A retail chain needs a remote-control dancing toy robot for its own-label range, for children from six years. The child wants a friendly armoured figure that glides, turns, dances and seems to walk, with arms that swing in step. It also sings and lights its eyes. Between dances the child poses the head, arms and hands, and will sometimes force an arm while it moves.

The chain reviews its range with suppliers every year. It keeps a good seller for several seasons and may change the accent colour, so a new colour must not disturb the rest of the toy. Returned toys must open with an ordinary screwdriver.

The chain supplies the handset, which sends on a 38 kHz infrared carrier and is pointed at the robot's face, and the charging lead, which ends in a USB Micro-B plug at 5 V. The toy is used indoors on hard floors and tables.

The maker is a toy firm with plastics moulding, toolmaking, printing, painting and assembly lines. Its suppliers cover electronics, batteries, motors, springs, turned and pressed metal, die castings, textiles and packaging.

| Need | Target or limit |
|---|---|
| Yearly volume | 200,000 |
| Height | 250 to 310 mm |
| Mass | 500 g at most |
| Supply | 3.7 V, rechargeable |
| Play on one charge | 1 h, moving half the time |
| Speed on a hard floor | at least 0.15 m/s at 3.7 V |
| Lean of the body while it seems to walk | 3° at most either way |
| Stands, with the arms in any pose | on a 5° slope |
| Accessory held in a posed hand | 10 g |
| Feet held, head pushed forward or back | 10 N without damage |
| Toy safety | EN 71-1 and EN IEC 62115; battery door opens only with a tool, and its fastener stays with the door |

The designer's answer:

**1. What the floor and the child ask of it**

I aim for 393 g at 280 mm tall. Adding up the links gives more: head 31 g, torso and pelvis 112, arms 80, thighs 44, lower legs 180, so 447 g. I therefore work the loads at 450 g, or 4.4 N. The centre of mass is estimated at 127 mm above the floor.

The hard case is the 10 N push at the head. The crown is 186 mm above the knees, so the push makes 1.86 N·m there. A posed arm is milder. With 40 g at 48 mm and 10 g at 96 mm, it asks 28 mN·m of the shoulder.

**2. Seem to walk, but roll**

True walking would shift the weight sideways over one foot at each step. The boots' centres stand 35 mm either side of the middle, and the centre of mass is 127 mm up, so this needs several powered, sensed joints per leg. It loses.

Instead each boot rolls on a driven wheel at the heel and a free roller 46 mm ahead. When the wheels pulse in turn, the feet slide past each other and the legs swing. When they run together the robot glides, and when they run against each other it turns. Moves are timed, since there are no encoders.

**3. Legs that keep the body upright**

A stiff leg swinging 18° would tip its boot by 18° and lift one end of the 46 mm wheelbase by 14 mm. So each leg is a parallelogram: the thigh shell and a hidden link, both 49 mm long, with pivots 12 mm apart fore and aft.

- Play in one leg's pivots adds up to 0.62 mm, or ±0.31 mm. At the worse end of the stride the two bars are 10.2 mm apart, so the body can lean 1.7°. The 3° limit corresponds to 1.07 mm; whether tolerances and wear stay within the other 0.45 mm has yet to be worked out.
- Under the 10 N push each link carries 1,860 / 2 / 10.2 = 91 N. Its knee eye has 20 mm² of net section, so the mean stress is 4.6 MPa, or 9.1 if play leaves one leg to carry it all. The hole's notch and the pressed-in knee pin add to this. The eye must be calculated with them, and thickened if it falls short.
- One 5 mm steel pin joins both hips. Its nut seats on a shoulder, not on the plastic, which leaves each leg about 0.2 mm of float either way.

**4. A motor in each boot**

Motors in the torso would need shafts through hip and knee. In the boots they keep the weight low, and only two thin wires cross the joints.

The wheel is 27 mm across. A motor of 8,000 rpm free speed needs about 50:1. Two stages would end in a wheel of about 71 teeth, 36 mm across at module 0.5, which would reach below the floor from an axle 13.5 mm up. Three stages (9:36, 10:36, 10:35) give 50.4:1, and the last wheel has a tip radius of 9.1 mm.

| Drive, per wheel | Value |
|---|---|
| Needed on a 5° slope while speeding up | about 5 mN·m, plus rolling friction |
| Given at 0.8 mN·m motor torque, 38% lost | 25 mN·m |
| Given at the 0.42 A limit | 41 mN·m |
| Tyre slips, at 1.25 N load and friction of 0.8 | 13.5 mN·m |

The tyre slips before the motor is overloaded. The gearbox is the same piece in both boots, because each boot half can take either end of the drive.

**5. Stop it rearing**

The centre of mass is about 20 mm ahead of the driven axles, so the rollers lift at 9.81 × 20 / 127 = 1.5 m/s². The controller ramps at 0.75 m/s². With both arms posed backward the 20 mm shrinks to about 8 mm, and the limit falls to 0.6 m/s², below the ramp. A skid under each heel, 0.6 mm off the floor, catches the toy then.

**6. Arms swung by the legs**

Two more such motors at shoulder height would add 34 g and raise the centre of mass by about 6 mm. Instead a rocker in the pelvis reaches with a ball into a bore of each thigh. It makes the thighs swing in opposition and tilts by 14°. Two pushrods carry this to cranks on the shoulder axes. Arms held alike load both rods alike, so their weights cancel on the rocker.

A forced arm must not break this linkage. Each shoulder shaft therefore sits in its crank through a face detent of 15 teeth. The spring gives 4.4 N/mm × 3.6 mm = 16 N, and the detent slips at about 70 mN·m. The price is that the swing can only be posed in 24° steps. Rocker, rods, cranks and shafts are acetal, which slides without grease and lets the rod's fork snap over its ball.

**7. Poses that stay**

Plain screwed hinges would loosen as the plastic wears. Side lift and elbow each squeeze a silicone washer from 1.5 to about 1.2 mm, for an estimated 60 mN·m or more. Small rubber pads brake neck, wrists and thumbs. Side lift and elbow end on hard stops with no slip. What these bear from a child's hand is not known yet; if they could break, they need a slip too.

**8. Colour, light and power**

Armour, shoulder shafts, hand and thigh plates, ear caps and button are separate mouldings in the accent colour, so a new season changes only their resin. Paint would wear at the edges.

The receiver and eye lights sit behind a smoked polycarbonate visor that passes infrared. The speaker is in the back of the head, the main board in the chest, the cell and power board in the back. The cell's door has a waisted screw that stays in it. Supply, motor and speaker leads have different plug series, so none fits where it does harm. Motor leads are laid into open slits with their plugs on.

**Making it**

- Shells: ABS, injection moulded at this volume, with 1.5 to 1.7 mm walls, draft, and 3.5° on most edges where the mould halves shut on each other. Left and right shells are mirror images and need their own cavities.
- Pelvis front: slides form its cross bores.
- Gears and arm linkage: moulded acetal. Tyres: moulded TPE.
- Axles, gear pins, link pin and hip pin: cold headed steel.
- Pads: die cut from rubber and foam.
- Bought: motors, cell, speaker, switches, charge socket, motor capacitors, door screw, knee pins, nut, washers, and 42 identical 2.3 × 8 tapping screws.

**Putting it together**

1. Build the drives, then close each thigh round its link and each boot round drive, roller and thigh.
2. Build each arm from the hand upward.
3. Put link pin, rocker, legs and hip pin into the pelvis front, then close the pelvis.
4. Lay the chest face down. Add button, board, head, hips and arms, and plug in the leads.
5. Close the back with four screws, then fit cell and door.

Service runs backward from the same four screws. To reach a drive the leg must come off, and its hip nut needs a socket.

**Check against the brief**

| Target | Verdict |
|---|---|
| 200,000 a year | processes suit it; cavities and cycle times still to be settled |
| Height | met, 280 mm in 250 to 310 |
| Mass | met on the estimate, 447 g against 500; to be weighed |
| 3.7 V supply | met, one lithium polymer cell |
| Handset, charging lead | 5 V Micro-B socket provided; 38 kHz reception through the visor to be tested |
| 1 h of play | to be tested: 500 mAh, motors average 2 × 0.15 × ½ = 0.15 A, leaving 0.35 A for starts, sound and lights |
| 0.15 m/s | 0.22 free, about 0.17 at 0.15 A per motor; to be tested |
| 3° lean | 1.7° by calculation with all wheels down, before tolerances and wear; missed with the arms posed back, when the boots tip 2.4° onto their skids and the lean reaches about 4° |
| 5° slope | about 7° with arms back, resting on the skids; to be tested |
| 10 g in the hand | 28 mN·m against about 60; brakes to be tested, also after wear |
| Forced arm | swing slips at about 70 mN·m; stops of lift and elbow to be calculated |
| 10 N push | not shown until the links' knee eyes are calculated; whole toy to be tested |
| Opens with a screwdriver | met for torso, head and arms; missed for the legs, because of the hip nut |
| Toy safety | door and captive screw provided; to be tested |

Two of these misses must be mended before release:

- Legs: a self-locking cross-head screw must hold the hip pin instead of the nut. The hooks of the thigh plates over its ends need more sloping catches, and a trial must show that a screwdriver then lifts the plates off unharmed.
- Lean: the controller must ramp at 0.2 m/s², to be tested with the arms back and 10 g in each hand, 82 mm behind the axles: the centre of mass is then only (450 × 8 − 20 × 82) / 470 = 4 mm ahead of them, and the rollers lift at 9.81 × 4 / 127 = 0.3 m/s². Starts then take 0.22 / 0.2 = 1.1 s instead of 0.3 s, and the steps get slower.

The model that follows has neither yet.


One weak spot I accept: the arms cannot hang closer than 25° to the vertical. Two stay open. The margin against rearing depends on the arms' pose, and waits for the slower ramp. Timed moves drift, which could take the toy off a table: the drift must be measured, and the chain asked how much room a dance may take.

design.py (build123d, millimetres) builds the pieces and their assembly, and ends with product, the parts list, where each made piece names the folder of its shop programs. Its other words: bodies: what moves as one, the first standing still; joins: how the copies of a body hold; joints: a tree, each at 0 in the pose drawn; stops: copies that meet at the end of a range; loops: pins that close a linkage; couples: gears, screws, belts and cables; rolls: how it runs on the floor; springs: their two ends; cables: drawn only; order: each copy with the way it comes from, and how far; show: about six seconds of the product at work; along: threaded on before the wire is fixed; yearly: how many are made in a year; spec: the ratings, loads, sizes and flows of such a product; drives: what moves each axis; tools: tool points with their payload. Part 1 of 4:

FILE: design.py
"""Remote-controlled dancing toy robot: a gearmotor in each boot, parallelogram legs, arms swung from the hips."""

import math
from functools import cache

from build123d import *


# Every shell is drawn with Y along its link, X across it and Z out of its parting face, the way its mould opens.
# An outline is a list of (x, y); a screw is (x, y, how far its bosses meet beyond the parting).

# ---------------------------------------------------------------- moulding and screws
WALL, PELVIS_WALL, LIMB_WALL = 1.7, 1.6, 1.5
DRAFT, PIN_DRAFT, SKIN_DRAFT = (math.tan(math.radians(a)) for a in (1.2, 1, 2))
SHUT_OFF = math.tan(math.radians(3.5))  # the lean of an opening's edge, beside which the mould's halves shut on each other
CORNER_R, ROOT_R = 0.75, 0.5  # the inside corners between walls, and the roots of bosses and ribs
FAR = 45  # beyond the outside of every shell
SCREW_D, SCREW_L, PILOT_D, CLEAR_D, WELL_D = 2.3, 8, 1.8, 2.5, 5  # one tapping screw serves everywhere
BOSS_D, WELL_BOSS_D, SPIGOT_D, SPIGOT_H, SEAT_H = 4.6, 7.4, 4, 1, 2.6
PILOT_L = SCREW_L + 0.6  # from under the head to the floor of its pilot hole
DOWEL_D, DOWEL_H, DOWEL_PLAY, DOWEL_BOSSES = 1.8, 2.2, 0.1, {True: 3, False: 3.8}  # rim pins keep each seam flush; the bosses under a pin and round its hole
LONG_SEAM_PLAY = 0.2  # of the rim pins of torso and boots, which stand up to 95 apart
LEAD_IN = 0.5  # at the mouth of a bearing
PLAY, GRIP, PIN_GRIP, GLUE_GAP = 0.2, 0.04, 0.03, 0.15  # running clearance, the squeeze of a press fit, the same for a thin steel pin in ABS, a cemented peg's play
PAD, PAD_SQUEEZE, PAD_GRIP = (4, 2, 2.5), 0.4, 0.3  # the rubber that brakes neck, wrists and thumbs
BRAKE_WASHER, WASHER_SQUEEZE = (12, 8.5, 1.5), 0.35  # the silicone that brakes lifts and elbows
BRAKE_T = BRAKE_WASHER[2] - WASHER_SQUEEZE

# ---------------------------------------------------------------- skeleton
KNEE_Z, THIGH_L, LEG_X, HIP_Y, FOOT_OUT = 94, 49, 32, -2, 3.3
HIP_Z = KNEE_Z + THIGH_L
LINK_AT = (-12, -4)  # the link's pivots from hip and knee, as far ahead as the pelvis reaches
SHOULDER_X, SHOULDER_Z, SHOULDER_TILT, LIFT_U = 33.5, 213.5, 15, 12.5
UPPER_L, FORE_L = 37, 36
STRIDE, NECK_TURN, LIFT_RANGE, ELBOW_BEND, WRIST_TURN, THUMB_RANGE = 18, 18, (10, 95), 90, 90, (-15, 33)
POSE_STRIDE, POSE_SWING, POSE_LIFT, POSE_ELBOW, POSE_WRIST = 8, 19, 94, 52, {1: 78, -1: 86}

# ---------------------------------------------------------------- head: y, half width, front, rear, fullness
HELMET = [(229, 13.5, 21.5, 12, 2.3), (232, 16.3, 23.5, 15.5, 2.3), (237, 18.8, 24.5, 19.5, 2.3), (246, 20.6, 25, 22.5, 2.5), (255, 21.2, 24.3, 23, 2.6),
          (262, 21.3, 22.3, 21.5, 2.7), (267, 19.8, 19, 19, 2.7), (271, 16.5, 14.5, 15, 2.6), (274, 11, 9, 10, 2.5), (275, 7.5, 6, 7, 2.5)]
CREST = [(265.5, 8.5, 22, 21.5, 6), (270, 12.3, 20.5, 20, 5), (273, 12.3, 18, 18, 4.5), (276, 11.7, 14.5, 14.5, 4), (278.5, 10.5, 9.5, 9.5, 3.5), (280, 8.5, 4.5, 4.5, 3)]
CREST_NOTCHES, CREST_NOTCH = (-3.6, 0, 3.6), [(0, 279.1), (1.4, 281), (-1.4, 281)]
TEMPLE = [(16.3, 269), (18.3, 270.5), (22.2, 265.5), (20, 263.8)]
JAW = [(12.5, 230.5), (15, 229.8), (17.2, 231.8), (16.8, 235.5), (12.5, 236)]
VISOR = [(4, 259.7), (6.3, 262.7), (14.8, 262.7), (16.3, 260.3), (15.7, 250.7), (6.8, 242.7)]
VISOR_FLANGE = [(2.6, 266), (3.8, 264.2), (14, 264.1), (19, 261), (19, 251), (7.5, 240.7), (3, 236.5)]
VISOR_PEGS, PEG_D, VISOR_SINK, VISOR_T, VISOR_FOOT = [(0, 263), (0, 239.3)], 2.4, 0.6, 1.5, 11.5
BROW = [(16.8, 259.5), (17.8, 262.6), (15, 265.2), (7.6, 265.2), (4.8, 262.4)]
NOSE = [(4.8, 241.5), (4.2, 236.3)]
CHIN = [(3.8, 235.5), (6, 230.7), (3.8, 227.8)]
CHIN_VENT = [(2.4, 234.3), (3.6, 229.6)]
CHIN_SLOTS, CHIN_TOP = [(1.5, 232.7), (1.9, 230.7)], 25.2
EAR_X, EAR_Z, EAR_TILT, EAR_NECK_D = 21, 248, 5, 3.6
EAR = [(0, -3.7), (3.3, -3.7), (3.4, -2.55), (EAR_NECK_D / 2, -2.45), (EAR_NECK_D / 2, 0), (10, 0.15), (9.6, 1.5), (8.3, 1.7), (8, 2.7), (6.5, 2.9), (6, 3.6), (3.8, 3.7), (3.2, 2.6), (0, 2.5)]
NECK_D, NECK_BORE, NECK_FLANGE_D, NECK_FLANGE = 14, 10, 19, (223.7, 225.4)
NECK_LUG = (2.5, 12)  # half width and reach of the turn stop
NECK_PAD = (0, 224.5, NECK_FLANGE_D / 2 - PAD_SQUEEZE)
HELMET_SCREWS, HELMET_DOWELS = [(-8.5, 235.5, 8), (8.5, 235.5, 8), (0, 273.4, 0)], [(s * 16.2, 267.5) for s in (-1, 1)]
SPEAKER_D, SPEAKER_Y, SPEAKER_SEAT, SOUND_HOLE_D, SOUND_PITCH = 27, 252, 14.5, 1.6, 4
EYE_BOARD, EYE_BOARD_T, EYE_BOARD_H, EYE_SCREWS = (10.5, 245, 270.5), 1.6, 8, [(-6.5, 267), (6.5, 267)]

# ---------------------------------------------------------------- torso: y, half width, front, rear, fullness in front and behind
WAIST_Y, DECK_Y = 161.8, 227.4
TORSO = [(WAIST_Y, 27, 26, 19, 2.2, 4.5), (172, 27, 26.5, 19.5, 2.2, 4.5), (178, 28, 26.7, 20, 2.3, 4.5), (184, 30.5, 27, 21, 2.5, 4.3), (190, 34.5, 27.5, 22, 2.7, 3.8),
         (196.5, 36.2, 28.8, 22.5, 3, 3.4), (205, 34, 29.8, 23, 3.2, 3.4), (215, 31.3, 27.3, 22, 3.4), (222, 29.4, 23.3, 20, 3.6), (225, 28.3, 20.8, 18.3, 3.7), (DECK_Y, 25, 17, 15.5, 3.7)]
CHEST_PANEL = [(1.3, 204.7), (6.3, 206.5), (17.3, 223.6), (26.2, 224), (30.8, 212), (31.5, 204.3), (18.7, 194.7), (15, 198), (3, 198.6), (1.3, 200)]
SHIELD_TIP, SHIELD = (0, 207.3), [(4.7, 210), (7.2, 213.8), (5.5, 215), (9, 216), (11.5, 220), (7, 220.3), (5, 218.3)]
SHIELD_BAR = [(7.5, 222.8), (6, 221.5)]
STRAP = [(20.3, 188.5), (14.3, 176), (14.3, 168.5), (20.3, 168.5), (20.3, 175), (24.5, 184)]
BELT_WING, BELT_DENT = [(9.5, 162.3), (15, 168), (20.8, 168), (20.8, 162.3)], [(13, 163.6), (16, 166.8), (19.3, 166.8), (19.3, 163.6)]
BELT_BLOCK = [(22, 162.6), (22, 169.5), (36, 169.5), (36, 162.6)]
RIBS = [[(21.5, 172), (21.5, 174.3), (36, 174.3), (36, 172)], [(22.3, 177), (26.3, 185), (38, 181), (38, 177)]]
SIDE_BLOCK = [(25, 190), (33, 198.5), (38.2, 190.8), (38.2, 187.2), (32.5, 183.8)]
CLASP = [(24.3, 195), (30, 200), (33, 196), (28.5, 190.5)]
STUD = [(13, 190), (17, 194), (19.7, 191.3), (15.7, 187.3)]
COLLAR = [(18, 221), (18, 232.3), (27.3, 226.3), (27.3, 221)]
BELLY, BELLY_TOP = [(12.6, 196.5), (12.6, 170), (9, 162.5)], 28.2
ABS_UPPER = [(5.3, 191.8), (7.3, 196), (12.2, 196), (12.2, 177.3), (4.5, 177.3), (4.5, 175.8)]
ABS_LOWER = [(4, 172.5), (5.5, 175.2), (11.7, 175.2), (10.5, 168.5), (6.5, 163.5)]
STERNUM = [(6.5, 198), (4.5, 192.6)]
# the belt plate hangs over the pelvis: y, half width, front, chamfer across and deep
APRON, APRON_FLOOR = [(150, 9.8, 25, 1, 1), (157.7, 17.6, 27.2, 8, 7), (161, 17.6, 28.3, 8, 7), (169, 17.6, 24, 8, 6)], 13.2
BUTTON, BUTTON_Y, BUTTON_TOP, BUTTON_TRAVEL = [(3.9, 4.2), (5, 2.7), (2.7, -4.2)], 182.6, 31.4, 0.3
BUTTON_SEAT, BUTTON_FLANGE = BELLY_TOP - WALL - 0.3, 1.1
TORSO_SCREWS = [(s * x, y, joint) for s in (-1, 1) for x, y, joint in ((13.6, 220.2, 10), (20.3, 170.5, 4))]
TORSO_DOWELS = [(s * x, y) for s in (-1, 1) for x, y in ((33.4, 197.5), (25.7, 179))]
MAIN_BOARD, MAIN_BOARD_T, MAIN_BOARD_H = (17.5, 172, 215), 1.2, 16.2  # half width, ends, thickness, face
MAIN_SCREWS, BOARD_RESTS, SWITCH_H = [(-13.5, 186.5), (13.5, 186.5)], [(s * x, y) for s in (-1, 1) for x, y in ((14.5, 211.5), (6.5, 173.3))], 5
# JST sockets: x, y, pins, series. Supply, motors and speaker each have a series of their own, so that no lead fits where it would do harm.
# Those of the main board face the open back, between the pushrods; the cell's faces into its bay
PLUGS = {"power": (-0.5, 203.5, 2, "XH"), "left motor": (4.4, 175.5, 2, "PH"), "right motor": (-4.4, 175.5, 2, "PH"), "head": (-4.5, 210.5, 5, "PH"), "speaker": (7, 210.5, 2, "ZH")}
CELL_PLUG, OUTPUT_PLUG, EYE_PLUG = (10.3, 183.2, 3, "PH"), (0.3, 186.1, 2, "XH"), (0, 260.5, 5, "PH")
PLUG_PITCH, PLUG_H = {"XH": 2.5, "PH": 2, "ZH": 1.5}, {"XH": 9.8, "PH": 8, "ZH": 5.6}  # the height is that of the mated pair
EYES_AT, RECEIVER_Y, BOARD_CORNER = (7.5, 255), 247.5, 3
PACK, PACK_TOP = [(6, 224), (9, 216.6), (21.5, 216.6), (23, 215.1), (23, 175.8), (21.5, 174.3)], 25
CELL, CELL_AT, CELL_PAD = (37, 25, 6), (-0.9, 201.3), (30, 18, 2)  # a 602535 cell with its protection circuit lies across the back, on foam
BAY_W, BAY_EDGE, BAY_TOP, BAY_FLOOR = 19.9, 178.5, 214.3, 17.6  # its leads leave at the free end and run down to the socket
BAY_RIBS, BAY_WINDOW = [(-21, 2, 187.1, 188.3), (18.1, 21, 205, 216)], (4.8, 16.2, 179.2, 187.4)  # they locate the cell; it frames the socket
COVER_SCREW, COVER_T, COVER_TAB = (0, 219.6), 1.6, (4, 1.3)
CAPTIVE_L, WAIST_L, WAIST_D, CAPTIVE_HOLE_D = 9, 4, 1.6, 2  # the cover's screw has a waist, and stays in the cover
POWER_BOARD, POWER_BOARD_T, POWER_SEAT, POWER_SCREWS = (15.5, 166.2, 190.5), 1.2, 10.6, [(-12.3, 176), (12.3, 176)]
USB_AT, USB_MOUTH, USB_H, CHARGE_LIGHT = (8.8, 169.9), (7.5, 2.5), 8.6, (1.6, 169.9)  # USB Micro-B
SLIDE_AT, SLIDE_BODY, SLIDE_KNOB, SLIDE_TRAVEL = (-7, 169.9), (12.7, 6.7, 6.3), (3.9, 3, 5), 2.2  # SS-12D10 on/off switch
TROUGH = (5.6, 6.8, 192, 203)  # two ribs between which the slack of the power lead folds, clear of the pushrods

# ---------------------------------------------------------------- pelvis, parted behind the hips: y, half width, depth, chamfer across and deep
DRIVE_R = 10  # the thigh's drive socket behind the hip axis
PELVIS_Y, PELVIS_W = HIP_Y + DRIVE_R, 17.6
PELVIS_FRONT = [(132, PELVIS_W, 26.3, 7, 1.5), (140, PELVIS_W, 27.6, 7, 1.5), (150, PELVIS_W, 29, 7, 2.8), (WAIST_Y - 0.1, PELVIS_W, 30, 7, 3)]
PELVIS_REAR = [(132, PELVIS_W, 8.5, 4, 2), (138, PELVIS_W, 10, 4, 2.5), (WAIST_Y - 0.1, PELVIS_W, 10.2, 5, 3.5)]
PELVIS_PLATE = [(11.3, 152), (9, 131.8)]
PELVIS_RIBS, PELVIS_DENT = [(141, 143.3), (136, 138.7)], [(12, 145), (16.2, 145), (16.2, 153.5), (12, 149.3)]
PELVIS_NECK = {True: 21, False: 5}  # depth of the neck inside the torso, front and rear
PELVIS_LUG = [(16.2, 163.8), (19.8, 163.8), (19.8, 165.6), (16.2, 165.6)]
PELVIS_SCREW, PELVIS_DOWELS = (0, 159, 8), [(-7, 134), (7, 134)]
POST_D, POST_L, FLANK_PAD = 9, 5, 3  # the rocker's post and how far it reaches into the rear half; the flank's thickness round the pins
FLANK_HOLE = (150.3, 19.8, 4.5)  # in the left flank: y, depth, diameter
# One pin runs through the pelvis and both hips, and one through the pelvis and both links. The hip pin's nut seats on its shoulder, which leaves the legs their float
HIP_PIN_D, HIP_HEAD, HIP_THREAD, HIP_SEAT, HIP_WELL_D, HIP_FLOAT = 5, (8, 1.8), (3, 5.5), 5.2, 9, 0.2
HIP_PIN_L, HIP_PITCH, HIP_SLOT_W = 2 * (LEG_X + HIP_SEAT + HIP_FLOAT), 0.5, 1
LINK_PIN_D, LINK_PIN_L, KNEE_PIN_D, KNEE_PIN_L = 5, 62, 4, 26
LEAD_SLIT, WIRE_UP, KNEE_WIRE_D = 2.2, 8.2, 4.2  # the motor's lead is laid in from the seams

# ---------------------------------------------------------------- linkage
BALL_D, BALL_PLAY, STUD_D = 4, 0.14, 2.2
DRIVE_BALL_D, DRIVE_NECK = 5.6, (4.5, 6)  # the balls that the thighs push; the neck at the ball and at its root
EYE_D, EYE_T, EYE_BOSS, EYE_MOUTH, ROD_W = 6.4, 2.8, 0.6, 3.85, 3.6
FORK_MOUTH, FORK_SLIT, FORK_L, FORK_BAND = 3.2, 1, 3.5, 1.8  # the upper eye is a fork, whose short prongs spring 0.4 each over the ball, and stay shut while the detent slips
ROCKER_R, ROCKER_T, ROCKER_BORE, ROD_BALL, ROD_PAD, END_PLAY = 12.5, 3.6, POST_D + 0.25, (9.5, 10.3, 5.3), 2.3, 0.12
ROCKER = [(2, 6.8), (7.7, 12.3), (10.4, 12.8), (12, 10.8), (11.2, 8.2), (8.2, 5), (8.2, -3.5), (5.2, -5.2), (2.4, -6.8)]
ROD_GUARD = 8.5  # ribs that keep the lower eyes on their balls
CRANK_R, CRANK_U, CRANK_DIP, CUP_BEARING = 9.5, -19.5, -10.5, (-12.6, -10.9)
HUB_D, CUP_D, JOURNAL_D, STEM_D = 12, 14, 9, 5  # the shaft's journal carries the arm in the crank; the stem only holds the spring
HUB_END_U, HUB_STEP_U, TEETH_U, SPRING_U, STEM_END_U = -2.1, -5.8, -10.5, -13, -20
DETENT_TEETH, DETENT_R, DETENT_H = 15, 4.3, 0.7
SPRING_D, SPRING_WIRE, SPRING_COILS, SPRING_FREE = 7.2, 0.8, 3.5, 10.6
SHAFT_HEAD, SHAFT_HEAD_U, SHAFT_NECK_D = 12, (1.3, 3), 10.8

# ---------------------------------------------------------------- arm
# shoulder armour, X downward: y, top, bottom, depth, fullness
ARMOUR = [(0, -17.3, 17, 17.5, 3.3), (8, -18.6, 16.8, 18.3, 3.3), (16, -18, 15, 18, 3.2), (22, -16.8, 11.5, 16.7, 3.1), (26.5, -14.8, 7, 14.5, 3), (29.2, -11, 3, 11, 2.8)]
ARMOUR_PANEL = [(-12.5, 1.2), (-13, 14), (-10.5, 22), (2.5, 24), (8.5, 14.5), (11.5, 1.2)]
ARMOUR_BORDER = [(-15.3, 0.8), (-16, 15), (-13.3, 25), (3.8, 26.8), (11, 16), (14.2, 0.8)]
ARMOUR_FIN = [(-16.6, 2), (-18.2, 2.5), (-21, 18), (-17.3, 22), (-15.8, 21)]
COLLAR_D, COLLAR_U, RING_D, LIFT_BORE, ELBOW_BORE = 15, -1.4, 12, 8.15, 7.7
ARMOUR_DOWELS, UPPER_DOWELS, FORE_DOWELS, HAND_DOWELS = [(-16.2, 7)], [(0, 26)], [(-10.7, 19), (10.3, 19)], [(-8.9, 8)]
ARM_NECK_D, ARM_EYE_D, ARM_EYE_W, UPPER_SCREW = 14.4, 14.8, 7.6, (0, 11, 0)
WASHER_SEAT = ARM_EYE_W - 0.1 + BRAKE_T
CHEEK_R, CHEEK_TOP, TONGUE_R, TONGUE_H, ELBOW_BOSS_D = 8.4, 10.5, 8, 6.9, 14
# upper arm, X forward: y, rear, front, depth, chamfer
UPPER = [(19, -7, 7, 7, 4), (21.7, -11.5, 10.3, 11.5, 3), (UPPER_L - CHEEK_R - 0.05, -11.8, 10.5, 11.8, 3)]
GUARD = [(-12, 25), (-CHEEK_R - 0.05, 25), (-CHEEK_R - 0.05, 41), (-12, 40)]
SPUR_ROOM = [(-11.6, 21.4), (-4.4, 21.4), (-4.4, 43.6), (-10, 46.3), (-11.2, 40)]
# forearm: y, rear, front, depth, fullness
FOREARM = [(8.5, -10.5, 8.3, 10.9, 4), (11, -11.3, 8.5, 11.3, 3.6), (15, -12.6, 11.5, 12.6, 2.8), (21, -13.2, 13, 13, 2.5), (27, -12.3, 12.3, 12.2, 2.3), (32, -10.8, 10.8, 10.8, 2.1)]
CUFF = [(30.3, 9.5), (31.3, 12.2), (33.6, 12.4), (FORE_L, 10)]  # y, radius
FORE_PAD = [(-5, 10), (5, 10), (8, 15), (7.5, 25), (4.5, 29), (-4.5, 29), (-7.5, 25), (-8, 15)]
FORE_PANEL = [(-4, 17), (4, 17), (7.5, 20.5), (8, 29), (-8, 29), (-7.5, 20.5)]
FORE_DENT = [(9.2, 17.5), (10.8, 18), (11.7, 21), (11.2, 26), (9, 27.3)]
ELBOW_SCREW, FORE_SCREW = (0, 0, 3), (0, 25, 2)
WRIST_D, WRIST_FLANGE_D, WRIST_FLANGE, WRIST_TAB = 9, 13, (-5.4, -3.2), (2.2, 8.1)
WRIST_PAD = (0, FORE_L - 4.3, WRIST_FLANGE_D / 2 - PAD_SQUEEZE)
# hand, X to the thumb: y, half width, depth, parting, chamfer across and deep
HAND_BEND, HAND_TIP = (26.8, 0), (29.8, -14.5)
HAND_BACK = [(0.2, 8.5, 7, 0, 4, 4), (5, 11.3, 8.4, 0, 3.3, 3.3), (13, 12.4, 8.4, 0, 2.8, 2.8), (23.5, 12.4, 8.4, 0, 2.5, 2.5), (HAND_BEND[0], 12.2, 6.8, 0, 2, 2.3),
             (HAND_TIP[0], 11.9, 2.5, HAND_TIP[1], 1.5, 3), (32.3, 11.5, -10.5, -13.5, 1.2, 1.5)]
HAND_PALM = [(0.2, 8.5, 7, 0, 4, 4), (5, 11.3, 8, 0, 4, 3.5), (13, 12.4, 7, 0, 3.5, 3), (21, 12.4, 4.6, 0, 2, 2), (24.3, 12.35, 13.5, 0, 1.5, 3), (HAND_BEND[0], 12.2, 16, 0, 1.5, 1.5),
             (HAND_TIP[0], 11.9, 15.8, -HAND_TIP[1], 0.8, 0.6)]
BACK_ROOM = [(1.9, 7.5, 5.6, -1, 3.2, 3.2), (5.5, 9.7, 6.8, -1, 2.6, 2.6), (13, 10.7, 6.8, -1, 2.2, 2.2), (23.3, 10.7, 6.7, -1, 2, 2), (27.6, 10.5, 3, -8, 1.5, 2), (28.6, 10.3, -4, -9, 1, 2)]
PALM_ROOM = [(1.9, 7.5, 5.6, -1, 3.2, 3.2), (5.5, 9.7, 6.3, -1, 3.2, 2.8), (13, 10.7, 5.3, -1, 2.8, 2.4), (22.2, 10.7, 2.9, -1, 1.3, 1.3), (25.8, 10.7, 12.6, -1, 1, 2), (27.4, 10.7, 14.2, -1, 1, 1), (30.5, 10.6, 14.1, -1, 1, 1)]
KNUCKLE_Y, KNUCKLE = 23, [(0, 11.5), (3.7, 11.5), (3.5, 13.2), (2.4, 13.4), (2, 14.2), (0, 14.7)]
FINGER_PITCH, HAND_SCREW = 5.9, (-1.5, 17, 0)
FINGER_JOINT = [(30.9, 0), (31, -6.5), (34, -7), (34, 0)]
THENAR = [(10.6, 6), (12.3, 5.5), (13.8, 9), (13.8, 15), (12.6, 17.5), (10.6, 17)]
THUMB_AT, THUMB_W, THUMB_PEG, THUMB_STEM = (7.6, 12), 5.8, (2.6, 1.5), (-18, 2.1)  # pivot, width, peg, the stem's angle and half thickness
GATE_ROOM = 0.6  # beyond the end of each peg, so that the gate's vestige turns clear of the hand
THUMB_LIMB = [(-0.3, -19.2), (1.9, -20), (4.3, -22.5), (2.4, -24.9), (-3, -22.6), (-7.8, -18)]
THUMB_PAD = (*THUMB_AT, THUMB_STEM[1] - PAD_SQUEEZE + 0.1)
THUMB_WAY = (-4.6, 8.6)  # the palm's window, from the pivot
HAND_PLATE, HAND_PLATE_PEGS = [(5.5, 23), (8.2, 20), (8.2, 11), (5, 4.5)], [(0, 8), (0, 21.4)]

# ---------------------------------------------------------------- thigh, X rearward: y, front, rear, outer, inner, fullness
THIGH = [(-47, -25, 9.5, 14, 13.3, 2.7), (-38, -28.5, 11, 16.3, 15.5, 2.6), (-29, -29.3, 13, 17.5, 17.3, 2.6), (-19, -27.8, 14.3, 16.3, 17.6, 2.6), (-10, -25, 15.5, 13.8, 17.3, 2.7),
         (0, -20.5, 15.5, 10.6, 15.7, 2.8), (7, -16, 13, 8.3, 13, 2.7), (11.5, -10.5, 9.5, 6, 9.3, 2.5), (14, -4.5, 4.5, 3.6, 4.5, 2.3)]
THIGH_SIDE = [(-34, 20), (-34, -28), (-23, -42.2), (-9, -46), (20, -46), (20, 20)]
HIP_FLAT, HIP_FLAT_Y = 12.8, -14.5
TONGUE, KNEE_H = [(-18.5, -38), (-18.5, -53), (-14.5, -61.5), (-9.5, -63.4), (-4, -63.4), (0, -61.3), (6, -55), (8.2, -49), (8.2, -38)], 9.7
THIGH_PLATE, THIGH_SEAT, THIGH_LEAN = [(3.5, 9), (7, 4.5), (7, -16), (3.5, -20.5)], 13.6, -0.21
THIGH_BADGE = [(-10, 0), (-17, -5.5), (-17.5, -13.5), (-13.5, -17.5), (-10, -15)]
THIGH_STEP = [(-2.7, -23.5), (9, -23.5), (6, -37), (0, -34.5), (-2.7, -27.5)]
THIGH_MARKS = [((-9.5, -29), (-13, -33)), ((-15.3, -35.7), (-17, -37.6))]
THIGH_DIMPLE, THIGH_LINE, PLATE_STUD = (-6.5, -24.7), (-20, -8.5, 6.5, 7.2), ((0, 3.3), 5)
PLATE_SCREW, REAR_SCREW = (0, -15, 2), (6.5, -27, 0)
THIGH_DOWELS, HIP_HUB_D, SOCKET_D, SOCKET_END_X = [(-26.7, -30), (-6, 10.3)], 8.4, 9.4, 9.7
# the link runs close to the pelvis: how far inside the thigh's seam, its web and its rib (wide, thick), its eyes
LINK_IN, LINK_WEB, LINK_RIB, SLEEVE_D, KNEE_EYE_D, LINK_EYE_H = 4.4, (6.4, 3), (2, 6), 8, 7, 3.3
HOOK_Y, HOOK_X, HOOK_W, HOOK_T, HOOK_BARB, HOOK_LEDGE = -8.3, 4.3, 3, 1.2, 0.55, 6.8  # the snap hooks of the thigh plate

# ---------------------------------------------------------------- boot, X rearward from the knee
# shin: y, front, rear, outer, inner, the front chamfer across and deep, how far the seam has moved out
SHIN = [(42.5, -19.6, 21.5, 21.5, 17.5, 4.5, 3.3, 1), (49, -20.3, 21, 21, 17.3, 4.5, 3.3, 1), (58, -21.3, 20.3, 20.4, 17.1, 4.5, 3.3, 0), (65, -22.6, 19.4, 20.1, 17.1, 4.7, 4.6, 0),
        (69, -23.7, 18.7, 19.9, 17.1, 5.4, 8, 0), (76, -23, 16, 19.2, 17.1, 4.5, 4.5, 0), (87.5, -19, 11, 16.8, 16.8, 4.5, 3.3, 0)]
CALF_CHAMFER = (6.5, 6)
KNEE_CAP = [(75, -21.5, 4, 6.5), (77, -24.5, 5, 9.5), (81, -27.5, 6, 11.8), (87, -29.4, 7, 12.9), (92, -29.9, 7, 13.1), (98, -29.4, 7, 12.7)]
CAP_EDGE = [(-33, 97), (-27, 95.1), (-20, 92.2), (14, 92.2), (14, 104), (-33, 104)]
KNEE_BOSS_D, KNEE_TOP, KNEE_JOURNAL_D = 18.6, 20.6, 10.4
# calf fin: y, front, rear, outer, inner
FIN = [(41, -1, 11, 20.5, 16.8), (47, -4, 16, 27, 20.3), (56, -6.5, 18, 29.3, 22.2), (64.5, -8, 18, 30.7, 23.5), (70, -6.5, 16, 25.5, 20.3), (75, -2, 12, 18.7, 16.5)]
# foot: y, toe, heel, half width
FOOT = [(2, -59.5, 33, 29.3), (8, -59.3, 32.8, 29), (13.5, -57.8, 32.3, 28.3), (20.5, -51.5, 31, 26.6), (26, -42.5, 29, 24.5), (30, -35.5, 26, 22.5), (33.5, -28, 23, 20.5), (35.5, -20, 20.5, 18)]
FOOT_FULL, FOOT_CROWN = (2.7, 7), 0.38
ANKLE = [(28, -15.5, 20.7, 20, 5, 3.5), (49, -14.3, 20.2, 16.3, 4, 5)]
ANKLE_BLOCK = [(-19, 30), (-19, 44), (-8, 44), (-8, 30)]
ANKLE_GUARD, GUARD_FACE = [(-12.2, 48.5), (14, 48.5), (20, 44), (21, 19.5), (7.5, 19.5)], {True: (26.3, -0.26), False: (19.9, -0.27)}
HEEL = [(9, 15), (32, 15), (31.3, 31), (28.5, 37.5), (15, 37.5)]
INSTEP = [(-47, 29), (-37, 21.5), (-31.5, 19), (-25.7, 4), (-5, 4), (-3, 13.5), (-9, 25), (-24, 38), (-40, 38)]
TOE_SIDE = [(-47, 4), (-46.5, 9.5), (-39, 18), (-35, 16.3), (-29.5, 4)]
HEEL_PADS = [[(-1, 4), (0.5, 8.3), (21, 8.3), (23.5, 4)], [(0.5, 12.5), (0, 15.5), (20, 15.5), (21.5, 12.5)]]
TOE_CAP = [(-63, 2.7, 10.5, 11, 8), (-54, 2.5, 15.5, 15.5, 12.5)]  # x, foot, top, half width at the foot and at the top
TOE_TONGUE = [(21.7, -54, -36, 10.3), (33, -48, -39, 6.5)]  # y, front, rear, half width
BELLOWS = [[(-11, 33), (-6.5, 35), (-3.5, 31.5), (-7.5, 28.5)], [(-6.5, 27.3), (-2.7, 30.3), (0.5, 26.5), (-3.7, 23.5)], [(-2.8, 22.3), (1.3, 25.3), (4.5, 21.3), (0, 17.8)]]
HEEL_SLOTS = [(x, x + 2.6, 16.9, 18.7) for x in (7, 10.8, 14.6)]
BOOT_SCREWS = [(0, KNEE_Z, 5), (-13, 51, 5), (-45, 13, 9), (25.3, 31, 2)]
BOOT_DOWELS = [(-20.7, 69), (16.4, 66), (-33, 28), (-56.6, 5.8), (-8, 4.4)]
SKID, SKID_W = [(27.8, 3), (29.4, 0.8), (31, 0.8), (32, 3)], 9  # under the heel, 0.6 off the floor: it stops the toy rearing and takes a blow off the axle
LEAD_GRIP = (-3, 42)  # where two ribs grip the motor's leads

# ---------------------------------------------------------------- foot drive
MODULE, BACKLASH, SHIFT = 0.5, 0.1, 0.3  # the centres are the standard ones, and the backlash comes off the large wheels' teeth
PINION_Z, GEAR_Z, SMALL_Z, OUTPUT_Z = 9, 36, 10, 35
TYRE_D, TYRE_W, RIM_D, IDLER_D, IDLER_W = 27, 9, 22, 14, 30
WHEEL_AT, IDLER_AT, MOTOR_AT, FIRST_ANGLE = (16, TYRE_D / 2), (-30, IDLER_D / 2), (-10.5, 17.5), -8
SHAFT_D, AXLE_D, AXLE_L, GEAR_PIN_L, KNURL_L, GEAR_KNURL_L, AXLE_HUB_D = 2, 3, 46, 12, 20, 1.9, 5.8
BULKHEAD, COVER_IN, COVER_OUT, BOX_JOINT, BOX_SEAT = (5.5, 7), 15.9, 17.3, 13, 15.3
GEAR_W, GEAR_PLANES, GEAR_PIN_FEET = 2.5, (7.4, 10.2, 13), (6.5, 5.3)
MOTOR_D, MOTOR_FLAT, MOTOR_L, MOTOR_TAIL, MOTOR_NOSE, MOTOR_SHAFT_L = 20, 15, 27, (10, 2), (6, 1.6), 9.5  # 130-size can
MOTOR_TAGS, MOTOR_EDGE_R, BEARING_PLAY = 5 - MOTOR_L, 1, 0.12
BOX_SCREWS, BOX_WALL, BOX_GAP, BOX_FOOT, MOTOR_SEAT_L = [(-16.5, 11), (-4.5, 28.7)], 1.3, 0.6, 4, 3.7


# ================================================================ shapes that the pieces are built from
def turn(point, angle):
    c, s = math.cos(math.radians(angle)), math.sin(math.radians(angle))
    return (point[0] * c - point[1] * s, point[0] * s + point[1] * c)


def polar(radius, angle, centre=(0, 0)):
    x, y = turn((radius, 0), angle)
    return (centre[0] + x, centre[1] + y)


def flip(outline):
    return [(-x, y) for x, y in reversed(outline)]


def whole(half):
    """A symmetric outline from its right half."""
    return [*half, *flip(half)]


def pair(*outlines):
    return [o for outline in outlines for o in (outline, flip(outline))]


def rect(x0, x1, y0, y1):
    return [(x0, y0), (x1, y0), (x1, y1), (x0, y1)]


def grown(outline, by):
    """The outline with each side moved outward."""
    n = len(outline)
    way = math.copysign(1, sum(outline[i - 1][0] * outline[i][1] - outline[i][0] * outline[i - 1][1] for i in range(n)))
    normals = [Vector(b[1] - a[1], a[0] - b[0]).normalized() * way for a, b in zip(outline, [*outline[1:], outline[0]])]
    moves = [(normals[i - 1] + normals[i]) * (by / (1 + normals[i - 1].dot(normals[i]))) for i in range(n)]
    return [(x + m.X, y + m.Y) for (x, y), m in zip(outline, moves)]


def polyhedron(*rings):
    polygons = [rings[0], rings[-1], *([a[i - 1], a[i], b[i], b[i - 1]] for a, b in zip(rings, rings[1:]) for i in range(len(a)))]
    return Solid(Shell([Face(Wire.make_polygon(p)) for p in polygons]))


def block(outline, root, tip, draft=DRAFT):
    """A drafted prism along Z that has this outline at its tip."""
    return polyhedron([(*p, tip) for p in outline], [(*p, root) for p in grown(outline, draft * abs(root - tip))])


def across(profile, x0, x1):
    """A prism along X of a profile in (y, z)."""
    return polyhedron(*([(x, *p) for p in profile] for x in (x0, x1)))


def peg(at, d, root, tip, draft=PIN_DRAFT):
    """A drafted round along Z that has this diameter at its tip."""
    length, plane = abs(root - tip), Plane((at[0], at[1], tip), z_dir=(0, 0, root - tip))
    return Solid.make_cone(d / 2, d / 2 + draft * length, length, plane) if draft else Solid.make_cylinder(d / 2, length, plane)


def tube(at, outer, inner, root, tip):
    """A drafted tube along Z that has these diameters at its tip."""
    return peg(at, outer, root, tip).cut(peg(at, inner - 2 * PIN_DRAFT * abs(root - tip), tip - math.copysign(1, root - tip), root))


def bar(start, end, d):
    way = Vector(end) - Vector(start)
    return Solid.make_cylinder(d / 2, way.length, Plane(start, z_dir=way))


def turned(profile, at=(0, 0), heading=90, angle=180):
    """A profile of (radius, length) revolved about a line in the parting face: the half above it, or all round."""
    section = Face(Wire.make_polygon([(*(a + b for a, b in zip(at, turn((length, r), heading))), 0) for r, length in profile]))
    return Solid.revolve(section, angle, Axis((*at, 0), (*polar(1, heading), 0)))


def spun(profile, at=(0, 0)):
    """A profile of (radius, z) revolved about Z."""
    return Solid.revolve(Face(Wire.make_polygon([(at[0] + r, at[1], z) for r, z in profile])), 360, Axis((*at, 0), (0, 0, 1)))


def bore(at, d, mouth, bottom, lead=LEAD_IN):
    """A straight hole along Z with a lead-in at its mouth."""
    step, r = math.copysign(1, bottom - mouth), d / 2
    return spun([(0, mouth - step / 10), (r + lead + 0.1, mouth - step / 10), (r, mouth + step * lead), (r, bottom), (0, bottom)], at[:2])


def slot(a, b, d, root, tip, draft=PIN_DRAFT):
    """A drafted slot with round ends about a and b."""
    heading = math.degrees(math.atan2(b[1] - a[1], b[0] - a[0]))

    def ring(r, z):
        p = [(*polar(r, heading + t, c), z) for c, t in ((b, -90), (b, 0), (b, 90), (a, 90), (a, 180), (a, 270))]
        return Wire([Edge.make_three_point_arc(*p[:3]), Edge.make_line(p[2], p[3]), Edge.make_three_point_arc(*p[3:]), Edge.make_line(p[5], p[0])])

    return Solid.make_loft([ring(d / 2, tip), ring(d / 2 + draft * abs(root - tip), root)], ruled=True)


def plate(outline, top, lean=(0, 0), bevel=(0.7, 1), inset=0, floor=0, draft=DRAFT):
    """An armour plate that stands on the parting: a leaning flat top, and a bevel (wide, deep) round it. With inset: the hollow under it."""
    cx, cy = ((min(v) + max(v)) / 2 for v in zip(*outline))
    wide = max(bevel[0] - inset / 2, 0.2)
    deep, top, floor = bevel[1] * wide / bevel[0], top - inset * math.hypot(1, *lean), floor - bool(inset)
    ring = lambda by, drop: [Vector(x, y, top - drop + lean[0] * (x - cx) + lean[1] * (y - cy)) for x, y in grown(outline, by - inset)]
    edge, under = ring(0, deep), ring(draft, deep + 1)
    return polyhedron(ring(-wide, 0), edge, [a + (b - a) * ((a.Z - floor) / (a.Z - b.Z)) for a, b in zip(edge, under)])


def row_at(rows, y, smooth=True):
    """The row at y, on curves that pass through the given rows and never overshoot them."""
    y = min(max(y, rows[0][0]), rows[-1][0])
    k = max(i for i in range(len(rows) - 1) if rows[i][0] <= y)
    rate = lambda i, c: (rows[i + 1][c] - rows[i][c]) / (rows[i + 1][0] - rows[i][0])
    h, out = rows[k + 1][0] - rows[k][0], []
    t = (y - rows[k][0]) / h
    for c, (a, b) in enumerate(zip(rows[k], rows[k + 1])):
        m = rate(k, c)
        p, q = (2 * m * n / (m + n) if m * n > 0 else 0 for n in (rate(max(k - 1, 0), c), rate(min(k + 1, len(rows) - 2), c))) if smooth else (m, m)
        out.append((1 + 2 * t) * (1 - t) ** 2 * a + t * t * (3 - 2 * t) * b + h * t * (1 - t) * ((1 - t) * p - t * q))
    return out


def row_inside(rows, y, inset, smooth=True):
    """The row at y of the surface that lies inset under the skin."""
    near = [(row_at(rows, y + inset * math.sin(t), smooth), inset * math.cos(t)) for t in (math.radians(a) for a in range(-90, 91, 9 if inset else 90))]
    pick = min if inset > 0 else max
    return [y, *(way * pick(way * r[c] - back for r, back in near) for c, way in ((1, -1), (2, 1), (3, 1))), *row_at(rows, y, smooth)[4:]]


def section(points, y, shear, degree):
    """A half section across Y at y: a smooth arch inside the points (x, z)."""
    poles = [(x, y + shear * (z - points[0][1]), z) for x, z in points]
    knots = [0] * degree + list(range(len(poles) - degree + 1)) + [len(poles) - degree] * degree
    return Wire([Edge.make_bspline(poles, knots, degree)])


def lofted(arches, ruled):
    """The solid under a loft of arches, shut by flat ends and a flat parting face."""
    skin = Shell.make_loft(arches, ruled)
    ends = [Face(Wire([*a.edges(), Edge.make_line(a @ 1, a @ 0)])) for a in (arches[0], arches[-1])]
    if ruled:
        base = [Face(Wire.make_polygon([a @ 0, a @ 1, b @ 1, b @ 0])) for a, b in zip(arches, arches[1:])]
    else:
        rims = skin.edges().sort_by(lambda e: (e @ 0.5).Z)[:2]
        base = [Face(Wire([*rims, *(Edge.make_line(a @ 1, a @ 0) for a in (arches[0], arches[-1]))]))]
    return Solid(Shell([*skin.faces(), *ends, *base]))


def dome(rows, inset=0, crown=0.5, floor=0, open_end=False, count=16):
    """Half of a flowing body through rows (y, x0, x1, top, fullness at x0, at x1); 2 is an ellipse, 6 nearly square. With inset: the room inside, or a skin outside."""
    start, end = rows[0][0] + inset, rows[-1][0] + (abs(inset) if open_end else -inset)
    fine = [row_inside(rows, start + (end - start) * k / 60, inset) for k in range(61)]
    run = [0]
    for a, b in zip(fine, fine[1:]):
        run.append(run[-1] + math.hypot(b[0] - a[0], max(abs(u - v) for u, v in zip(a[1:4], b[1:4]))))
    laid, base, wires = [(s, *r) for s, r in zip(run, fine)], floor - 0.5 * (inset > 0), []
    for k in range(count):
        s = run[-1] * k / (count - 1)
        _, y, x0, x1, top, n0, n1 = row_at(laid, s, False)
        steep = 2 / (row_at(laid, min(s + 1, run[-1]), False)[1] - row_at(laid, min(s + 1, run[-1]) - 2, False)[1] + 0.3)
        middle, points = x0 + crown * (x1 - x0), []
        for angle in range(0, 181, 15):
            c, up, n = abs(math.cos(math.radians(angle))), math.sin(math.radians(angle)) * (angle < 180), n0 if angle < 90 else n1
            r, reach = (c ** n + up ** n) ** (-1 / n), (x0 if angle < 90 else x1) - middle
            rise = (top - base) * r * up
            points.append((middle + (reach - math.copysign(SKIN_DRAFT * max(steep, 1) * rise, reach)) * r * c, base + rise))
        wires.append(section(points, y, DRAFT * (1 - 2 * k / (count - 1)), 3))
    return lofted(wires, False)


def facets(rows, inset=0, open_end=False, radius=1.2):
    """Half of a faceted body through rows (y, x0, x1, top, parting, chamfer across and deep at x0, the same at x1), with rounded creases."""
    stations = [rows[0][0] + inset, *(r[0] for r in rows[1:-1]), rows[-1][0] + (inset if open_end else -inset)]
    wires = []
    for k, y in enumerate(stations):
        _, x0, x1, top, base, *cuts = row_inside(rows, y, inset, False)
        base -= 0.5 * (inset > 0)
        a0, d0, a1, d1 = (max(c - 0.6 * inset, 0.5) for c in cuts)
        corners = [Vector(*p) for p in ((x0, base), (x0 + DRAFT * (top - d0 - base), top - d0), (x0 + a0 + DRAFT * (top - base), top),
                                        (x1 - a1 - DRAFT * (top - base), top), (x1 - DRAFT * (top - d1 - base), top - d1), (x1, base))]
        points = [corners[0]]
        for before, corner, after in zip(corners, corners[1:], corners[2:]):
            ease = [corner + (p - corner) * min(radius / (p - corner).length, 0.3) for p in (before, after)]
            points += [ease[0], corner, ease[1]]
        wires.append(section([(p.X, p.Y) for p in (*points, corners[-1])], y, DRAFT * ((k == 0) - (k == len(stations) - 1)), 2))
    return lofted(wires, True)


def height(rows, x, y, lift=0, crown=0.5, floor=0):
    """How high a dome's skin stands over (x, y), or a surface that is lifted off the skin."""
    _, x0, x1, top, n0, n1 = row_inside(rows, y, -lift)
    middle = x0 + crown * (x1 - x0)
    t, n = ((middle - x) / (middle - x0), n0) if x < middle else ((x - middle) / (x1 - middle), n1)
    return floor + lift + (top - floor - lift) * max(1 - t ** n, 0) ** (1 / n)


def stencil(rows, outline, rise, bevel, **form):
    """The prism that bounds a panel (or, with a negative rise, a recess) on a dome, with its flanks bevelled where they cross the skin."""
    def ring(by, level):
        corners = [Vector(p) for p in grown(outline, by)]
        sides = [[a + (b - a) * (k / 3) for k in range(4)] for a, b in zip(corners, corners[1:] + corners[:1])]
        return [Edge.make_spline([(p.X, p.Y, level(p)) for p in side], parameters=[0, 1, 2, 3]) for side in sides]

    ends = (FAR, -10) if rise > 0 else (-10, FAR)
    rings = [ring(-bevel, lambda p: ends[0]), ring(-bevel, lambda p: height(rows, p.X, p.Y, 1.6 * rise, **form)),
             ring(bevel, lambda p: height(rows, p.X, p.Y, -0.6 * rise, **form)), ring(bevel + DRAFT * FAR, lambda p: ends[1])]
    flanks = [Face.make_surface_from_curves(a, b) for upper, lower in zip(rings, rings[1:]) for a, b in zip(upper, lower)]
    return Solid(Shell([*flanks, Face(Wire(rings[0])), Face(Wire(rings[-1]))]))


def panels(rows, outlines, rise, bevel=0.8, **form):
    """Raised panels that follow a dome's skin."""
    skin = dome(rows, -rise, **form)
    return [part for o in outlines for part in (skin & stencil(rows, o, rise, bevel, **form)).solids()]


def recesses(rows, outlines, depth, bevel=0.6, **form):
    """What is cut from a dome for sunk panels that follow its skin."""
    skin = dome(rows, depth, **form)
    return [part for o in outlines for part in stencil(rows, o, -depth, bevel, **form).cut(skin).solids()]


def union(first, *others):
    return first.fuse(*others) if others else first


def rounded(solid, where, radius=CORNER_R):
    """The solid with each edge rounded at whose middle the test holds."""
    return solid.fillet(radius, solid.edges().filter_by(lambda edge: where(edge @ 0.5)))


def coved(room, radius=CORNER_R):
    """A lofted room with the corner rounded in which its wall meets its floor."""
    return room.fillet(radius, [room.edges().filter_by(lambda edge: (edge @ 0.5).Z > room.center().Z).sort_by(Axis.Y)[0]])


def rooted(room, *bosses, above=3, longer=0, radius=ROOT_R):
    """A shell's room less these bosses and ribs, each rounded at its root on the wall."""
    rest = room.cut(*bosses).solid()
    return rest.fillet(radius, new_edges(room, *bosses, combined=rest).filter_by(lambda edge: (edge @ 0.5).Z > above and edge.length > longer))


def side_rows(rows, front):
    """The rows of the front or rear half of a body that is the same on its left and right."""
    return [(y, -w, w, ahead, n[0], n[0]) if front else (y, -w, w, behind, n[-1], n[-1]) for y, w, ahead, behind, *n in rows]


def boxed(rows, floor=0):
    return [(y, -w, w, top, floor, a, d, a, d) for y, w, top, a, d in rows]


# A screw joint: the head lies in a well of one half, whose boss takes the spigot of the other half's pilot boss.
def boss(screw, well, floor=0):
    return peg(screw, WELL_BOSS_D, FAR, floor - screw[2]) if well else post(screw, floor + screw[2])


def post(at, face):
    """A screw boss, cored down to the wall that it stands on."""
    return peg(at, BOSS_D, FAR, face).cut(peg(at, 1.1, face - 1, face + 16))


def pilot(at, mouth, bottom):
    """A drafted hole for a tapping screw, at its size half way down."""
    return peg(at, PILOT_D - PIN_DRAFT * abs(mouth - bottom), mouth + math.copysign(1, mouth - bottom), bottom)


def boss_end(screw, well, floor=0):
    """What of a boss stands beyond its half's parting or shoulder."""
    joint = screw[2]
    if not well:
        return [peg(screw, SPIGOT_D, floor + joint + 0.5, floor + joint - SPIGOT_H, 0)]
    return [peg(screw, WELL_BOSS_D, floor + 2, floor - joint)] if joint else []


def screw_holes(screw, well, floor=0):
    z = floor + (-screw[2] if well else screw[2])
    if not well:
        depth = PILOT_L - SEAT_H
        r, lean = PILOT_D / 2, PIN_DRAFT * depth / 2
        return spun([(0, z - 2), (1.2, z - 2), (1.2, z - SPIGOT_H), (r + lean, z - 0.6), (r - lean, z + depth), (0, z + depth)], screw[:2])
    socket, r = (SPIGOT_D + PLAY) / 2, CLEAR_D / 2
    return spun([(0, z - 1), (socket + 0.3, z - 1), (socket + 0.3, z), (socket, z + 0.3), (socket, z + SPIGOT_H), (r, z + SPIGOT_H), (r, z + SEAT_H),
                 (WELL_D / 2, z + SEAT_H), (WELL_D / 2 + PIN_DRAFT * (FAR - z), FAR), (0, FAR)], screw[:2])


def screw_bosses(screws, well, floor=0):
    """Finishes the screw joints of the half that is being built."""
    if ends := [end for s in screws for end in boss_end(s, well, floor)]:
        add(ends)
    add([screw_holes(s, well, floor) for s in screws], mode=Mode.SUBTRACT)


def dowel_bosses(places, pins, floor=0):
    return [peg(at, DOWEL_BOSSES[pins], FAR, floor - 1) for at in places]

def dowels(places, pins, floor=0, play=DOWEL_PLAY):
    """Gives the half that is being built its rim pins, or the holes for them."""
    r, tip = DOWEL_D / 2, floor - DOWEL_H
    if pins:
        add([spun([(0, floor + 0.5), (r, floor + 0.5), (r, tip + 0.4), (r - 0.35, tip), (0, tip)], at) for at in places])
    else:
        add([bore(at, DOWEL_D + play, floor, floor + DOWEL_H + 0.5, 0.3) for at in places], mode=Mode.SUBTRACT)


def pad_cradle(pad):
    """The box on a shell's wall, cored down to it, that holds a friction pad (x, y, its rubbing face)."""
    x, y, face = pad
    return block(rect(x - 3.2, x + 3.2, y - 2.2, y + 2.2), FAR, face + 1, PIN_DRAFT).cut(block(rect(x - 1, x + 1, y - 0.6, y + 0.6), face, face + 12, PIN_DRAFT))


def pad_pocket(pad):
    (x, y, face), (a, b) = pad, ((side - PAD_GRIP) / 2 for side in PAD[:2])
    return block(rect(x - a, x + a, y - b, y + b), face, face + PAD[2], 0)


def make_friction_pad():
    with BuildPart() as pad:
        Box(*PAD, align=(Align.CENTER, Align.CENTER, Align.MIN))
    return pad.part


def mirrored(part):
    with BuildPart() as other:
        add(part.mirror(Plane.XY))
    return other.part


# ================================================================ head
def helmet_skin(front, inset=0):
    return union(dome(side_rows(HELMET, front), inset), dome(side_rows(CREST, front), inset, count=10))


def ear_bores(by=0):
    return [bar((*polar(r0, heading, (s * EAR_X, EAR_Z)), 0), (*polar(1, heading, (s * EAR_X, EAR_Z)), 0), EAR_NECK_D - GRIP + 2 * by)
            for s, heading, r0 in ((1, -EAR_TILT, -3), (-1, 180 + EAR_TILT, -3))]


def helmet_half(front):
    rows, (low, high) = side_rows(HELMET, front), NECK_FLANGE
    with BuildPart() as half:
        add(helmet_skin(front))
        add([plate(o, 8, bevel=(0.9, 3)) for o in pair(TEMPLE)] + [plate(o, 7, bevel=(1, 3)) for o in pair(JAW)])
        add(turned([(0, low), (NECK_FLANGE_D / 2, low + 0.15), (NECK_FLANGE_D / 2, high - 0.05), (NECK_D / 2, high), (NECK_D / 2, DECK_Y + 0.1),
                    (NECK_D / 2 + 1.5, DECK_Y + 0.15), (NECK_D / 2 + 1.5, HELMET[0][0] + 1), (0, HELMET[0][0] + 1)]))
        inside = [boss(s, not front) for s in HELMET_SCREWS] + dowel_bosses(HELMET_DOWELS, front)
        if front:
            add([*panels(rows, [whole(NOSE), whole(BROW)], 0.7, 0.6), plate(whole(CHIN), CHIN_TOP, (0, 0.15)), block(rect(-NECK_LUG[0], NECK_LUG[0], low + 0.3, high - 0.3), 0, NECK_LUG[1], PIN_DRAFT)])
            add(recesses(rows, [grown(whole(VISOR), 0.3)], VISOR_SINK + 0.1, 0.9), mode=Mode.SUBTRACT)
            add(block(whole(CHIN_VENT), FAR, CHIN_TOP - 0.8, 0.02), mode=Mode.SUBTRACT)
            add([block(rect(-w, w, y - 0.45, y + 0.45), CHIN_TOP, CHIN_TOP - 1.3) for w, y in CHIN_SLOTS], mode=Mode.SUBTRACT)
            inside += [post(at, EYE_BOARD_H) for at in EYE_SCREWS]
            inside += [peg(at, PEG_D, FAR, height(rows, *at) - WALL - 3, 0) for at in VISOR_PEGS]
        else:
            seat = SPEAKER_D / 2 + 0.1
            inside.append(spun([(seat, SPEAKER_SEAT - 2.3), (seat + 1.2, SPEAKER_SEAT - 2.3), (seat + 1.6, FAR), (seat - 1.8, FAR), (seat - 1.3, SPEAKER_SEAT), (seat - 0.05, SPEAKER_SEAT)], (0, SPEAKER_Y)))
        add(helmet_skin(front, WALL).cut(*inside), mode=Mode.SUBTRACT)
        add([block([(x + dx, y) for x, y in CREST_NOTCH], 12, -1) for dx in CREST_NOTCHES], mode=Mode.SUBTRACT)
        add([neck_bore(), *ear_bores()], mode=Mode.SUBTRACT)
        screw_bosses(HELMET_SCREWS, not front)
        dowels(HELMET_DOWELS, front)
        if front:
            add(block(whole(VISOR), FAR, 2, 0).cut(dome(rows, WALL + 0.3)), mode=Mode.SUBTRACT)
            add([pilot(at, EYE_BOARD_H, EYE_BOARD_H - EYE_BOARD_T + PILOT_L) for at in EYE_SCREWS], mode=Mode.SUBTRACT)
        else:
            spots = [(0, SPEAKER_Y), *(polar(r * SOUND_PITCH, a + 30 * (r == 1.75), (0, SPEAKER_Y)) for r in (1, 1.75, 2) for a in range(0, 360, 60))]
            add([peg(at, SOUND_HOLE_D, FAR, SPEAKER_SEAT, 0) for at in spots], mode=Mode.SUBTRACT)
    return half.part


def neck_bore(by=0):
    return bar((0, NECK_FLANGE[0] - 1, 0), (0, HELMET[0][0] + WALL + 0.6, 0), NECK_BORE + 2 * by)


def make_helmet_front():
    return helmet_half(True)


def make_helmet_rear():
    return helmet_half(False)


def make_visor():
    rows = side_rows(HELMET, True)
    with BuildPart() as visor:
        add(dome(rows, WALL + PLAY) & block(grown(whole(VISOR_FLANGE), -0.3), VISOR_FOOT, 26))
        add(dome(rows, VISOR_SINK) & block(grown(whole(VISOR), -0.38), VISOR_FOOT + 0.5, 26))
        add(dome(rows, WALL + VISOR_T), mode=Mode.SUBTRACT)
        add([peg(at, PEG_D + GLUE_GAP, FAR, 0, 0) for at in VISOR_PEGS], mode=Mode.SUBTRACT)
    return visor.part


def make_ear_cap():
    with BuildPart() as ear:
        with BuildSketch():
            Polygon(*EAR, align=None)
        revolve(axis=Axis.Y)
    return ear.part


def circuit_board(size, thickness, screws):
    half, y0, y1 = size
    with BuildPart() as board:
        with BuildSketch():
            with Locations((0, (y0 + y1) / 2)):
                RectangleRounded(2 * half, y1 - y0, BOARD_CORNER)
            with Locations(*screws):
                Circle(CLEAR_D / 2, mode=Mode.SUBTRACT)
        extrude(amount=thickness)
    return board.part


def make_eye_board():
    return circuit_board(EYE_BOARD, EYE_BOARD_T, EYE_SCREWS)


def make_speaker():
    with BuildPart() as speaker:  # its rim is on z = 0, the magnet behind
        add(spun([(0, -0.8), (SPEAKER_D / 2 - 1.5, -0.8), (SPEAKER_D / 2 - 1.5, 0), (SPEAKER_D / 2, 0), (SPEAKER_D / 2, -2.2), (7.5, -3), (7.5, -5), (0, -5)]))
    return speaker.part


# ================================================================ torso
def torso_skin(front, inset=0):
    parts = [plate(o, 14, bevel=(1.5, 7), inset=inset) for o in pair(COLLAR)]
    parts += [plate(o, 17.5 if front else 13.5, (lean, 0), (1.2, 2), inset) for o, lean in zip(pair(SIDE_BLOCK), (-0.65, 0.65))]
    if front:
        parts += [plate(whole(BELLY), BELLY_TOP, bevel=(1, 1.5), inset=inset), facets(boxed(APRON, APRON_FLOOR), inset, radius=0.7)]
    else:
        parts.append(plate(whole(PACK), PACK_TOP, bevel=(1.5, 2.5), inset=inset))
    body = dome(side_rows(TORSO, front), inset, count=20)
    return union(coved(body) if inset == WALL and not front else body, *parts)


def on_shoulder(s, u, w=0):
    """A place in the torso's parting face: u out along a shoulder axis, w above it."""
    x, y = turn((u, w), SHOULDER_TILT)
    return (s * (SHOULDER_X + x), SHOULDER_Z + y)


def torso_openings(front):
    """The half bores for the neck and for each crank's hub and cup, and the way in for the pelvis."""
    depth = PELVIS_NECK[front] + (-PELVIS_Y if front else PELVIS_Y) + 0.1
    return [bar((0, NECK_FLANGE[1] - 0.5, 0), (0, DECK_Y + 1, 0), NECK_D + PLAY),
            *(bar((*on_shoulder(s, HUB_STEP_U - 1), 0), (*on_shoulder(s, 1), 0), HUB_D + PLAY) for s in (1, -1)),
            *(bar((*on_shoulder(s, CUP_BEARING[0] - 0.5), 0), (*on_shoulder(s, CUP_BEARING[1] + 0.5), 0), CUP_D + 0.05) for s in (1, -1)),
            block(rect(-PELVIS_W + 0.3, PELVIS_W - 0.3, WAIST_Y - 2, WAIST_Y + WALL + 0.6), -1, depth + 0.25 * front, PIN_DRAFT if front else SHUT_OFF)]


def bay(by=0):
    return rounded(block(rect(-BAY_W - by, BAY_W + by, BAY_EDGE - by, BAY_TOP + by), FAR, BAY_FLOOR - by), lambda p: p.Z < FAR - 1, CORNER_R + by)


def back_windows():
    """For the charge socket, the charge light, the on/off switch's knob and the cell's socket."""
    sizes = ((USB_AT, USB_MOUTH[0] + 0.3, USB_MOUTH[1] + 0.3), (SLIDE_AT, SLIDE_KNOB[0] + SLIDE_TRAVEL + 0.6, SLIDE_KNOB[1] + 0.6))
    return [*(block(rect(x - w / 2, x + w / 2, y - h / 2, y + h / 2), FAR, POWER_SEAT + 1, 0) for (x, y), w, h in sizes), peg(CHARGE_LIGHT, 2, FAR, POWER_SEAT + 1, 0),
            block(rect(*BAY_WINDOW), BAY_FLOOR + 1, BAY_FLOOR - 3, 0)]


def tab_slot():
    return block(rect(-COVER_TAB[0] - PLAY, COVER_TAB[0] + PLAY, BAY_EDGE - COVER_TAB[1] - 0.6, BAY_EDGE + 0.3), BAY_FLOOR - 3, PACK_TOP - 1.3, SHUT_OFF)
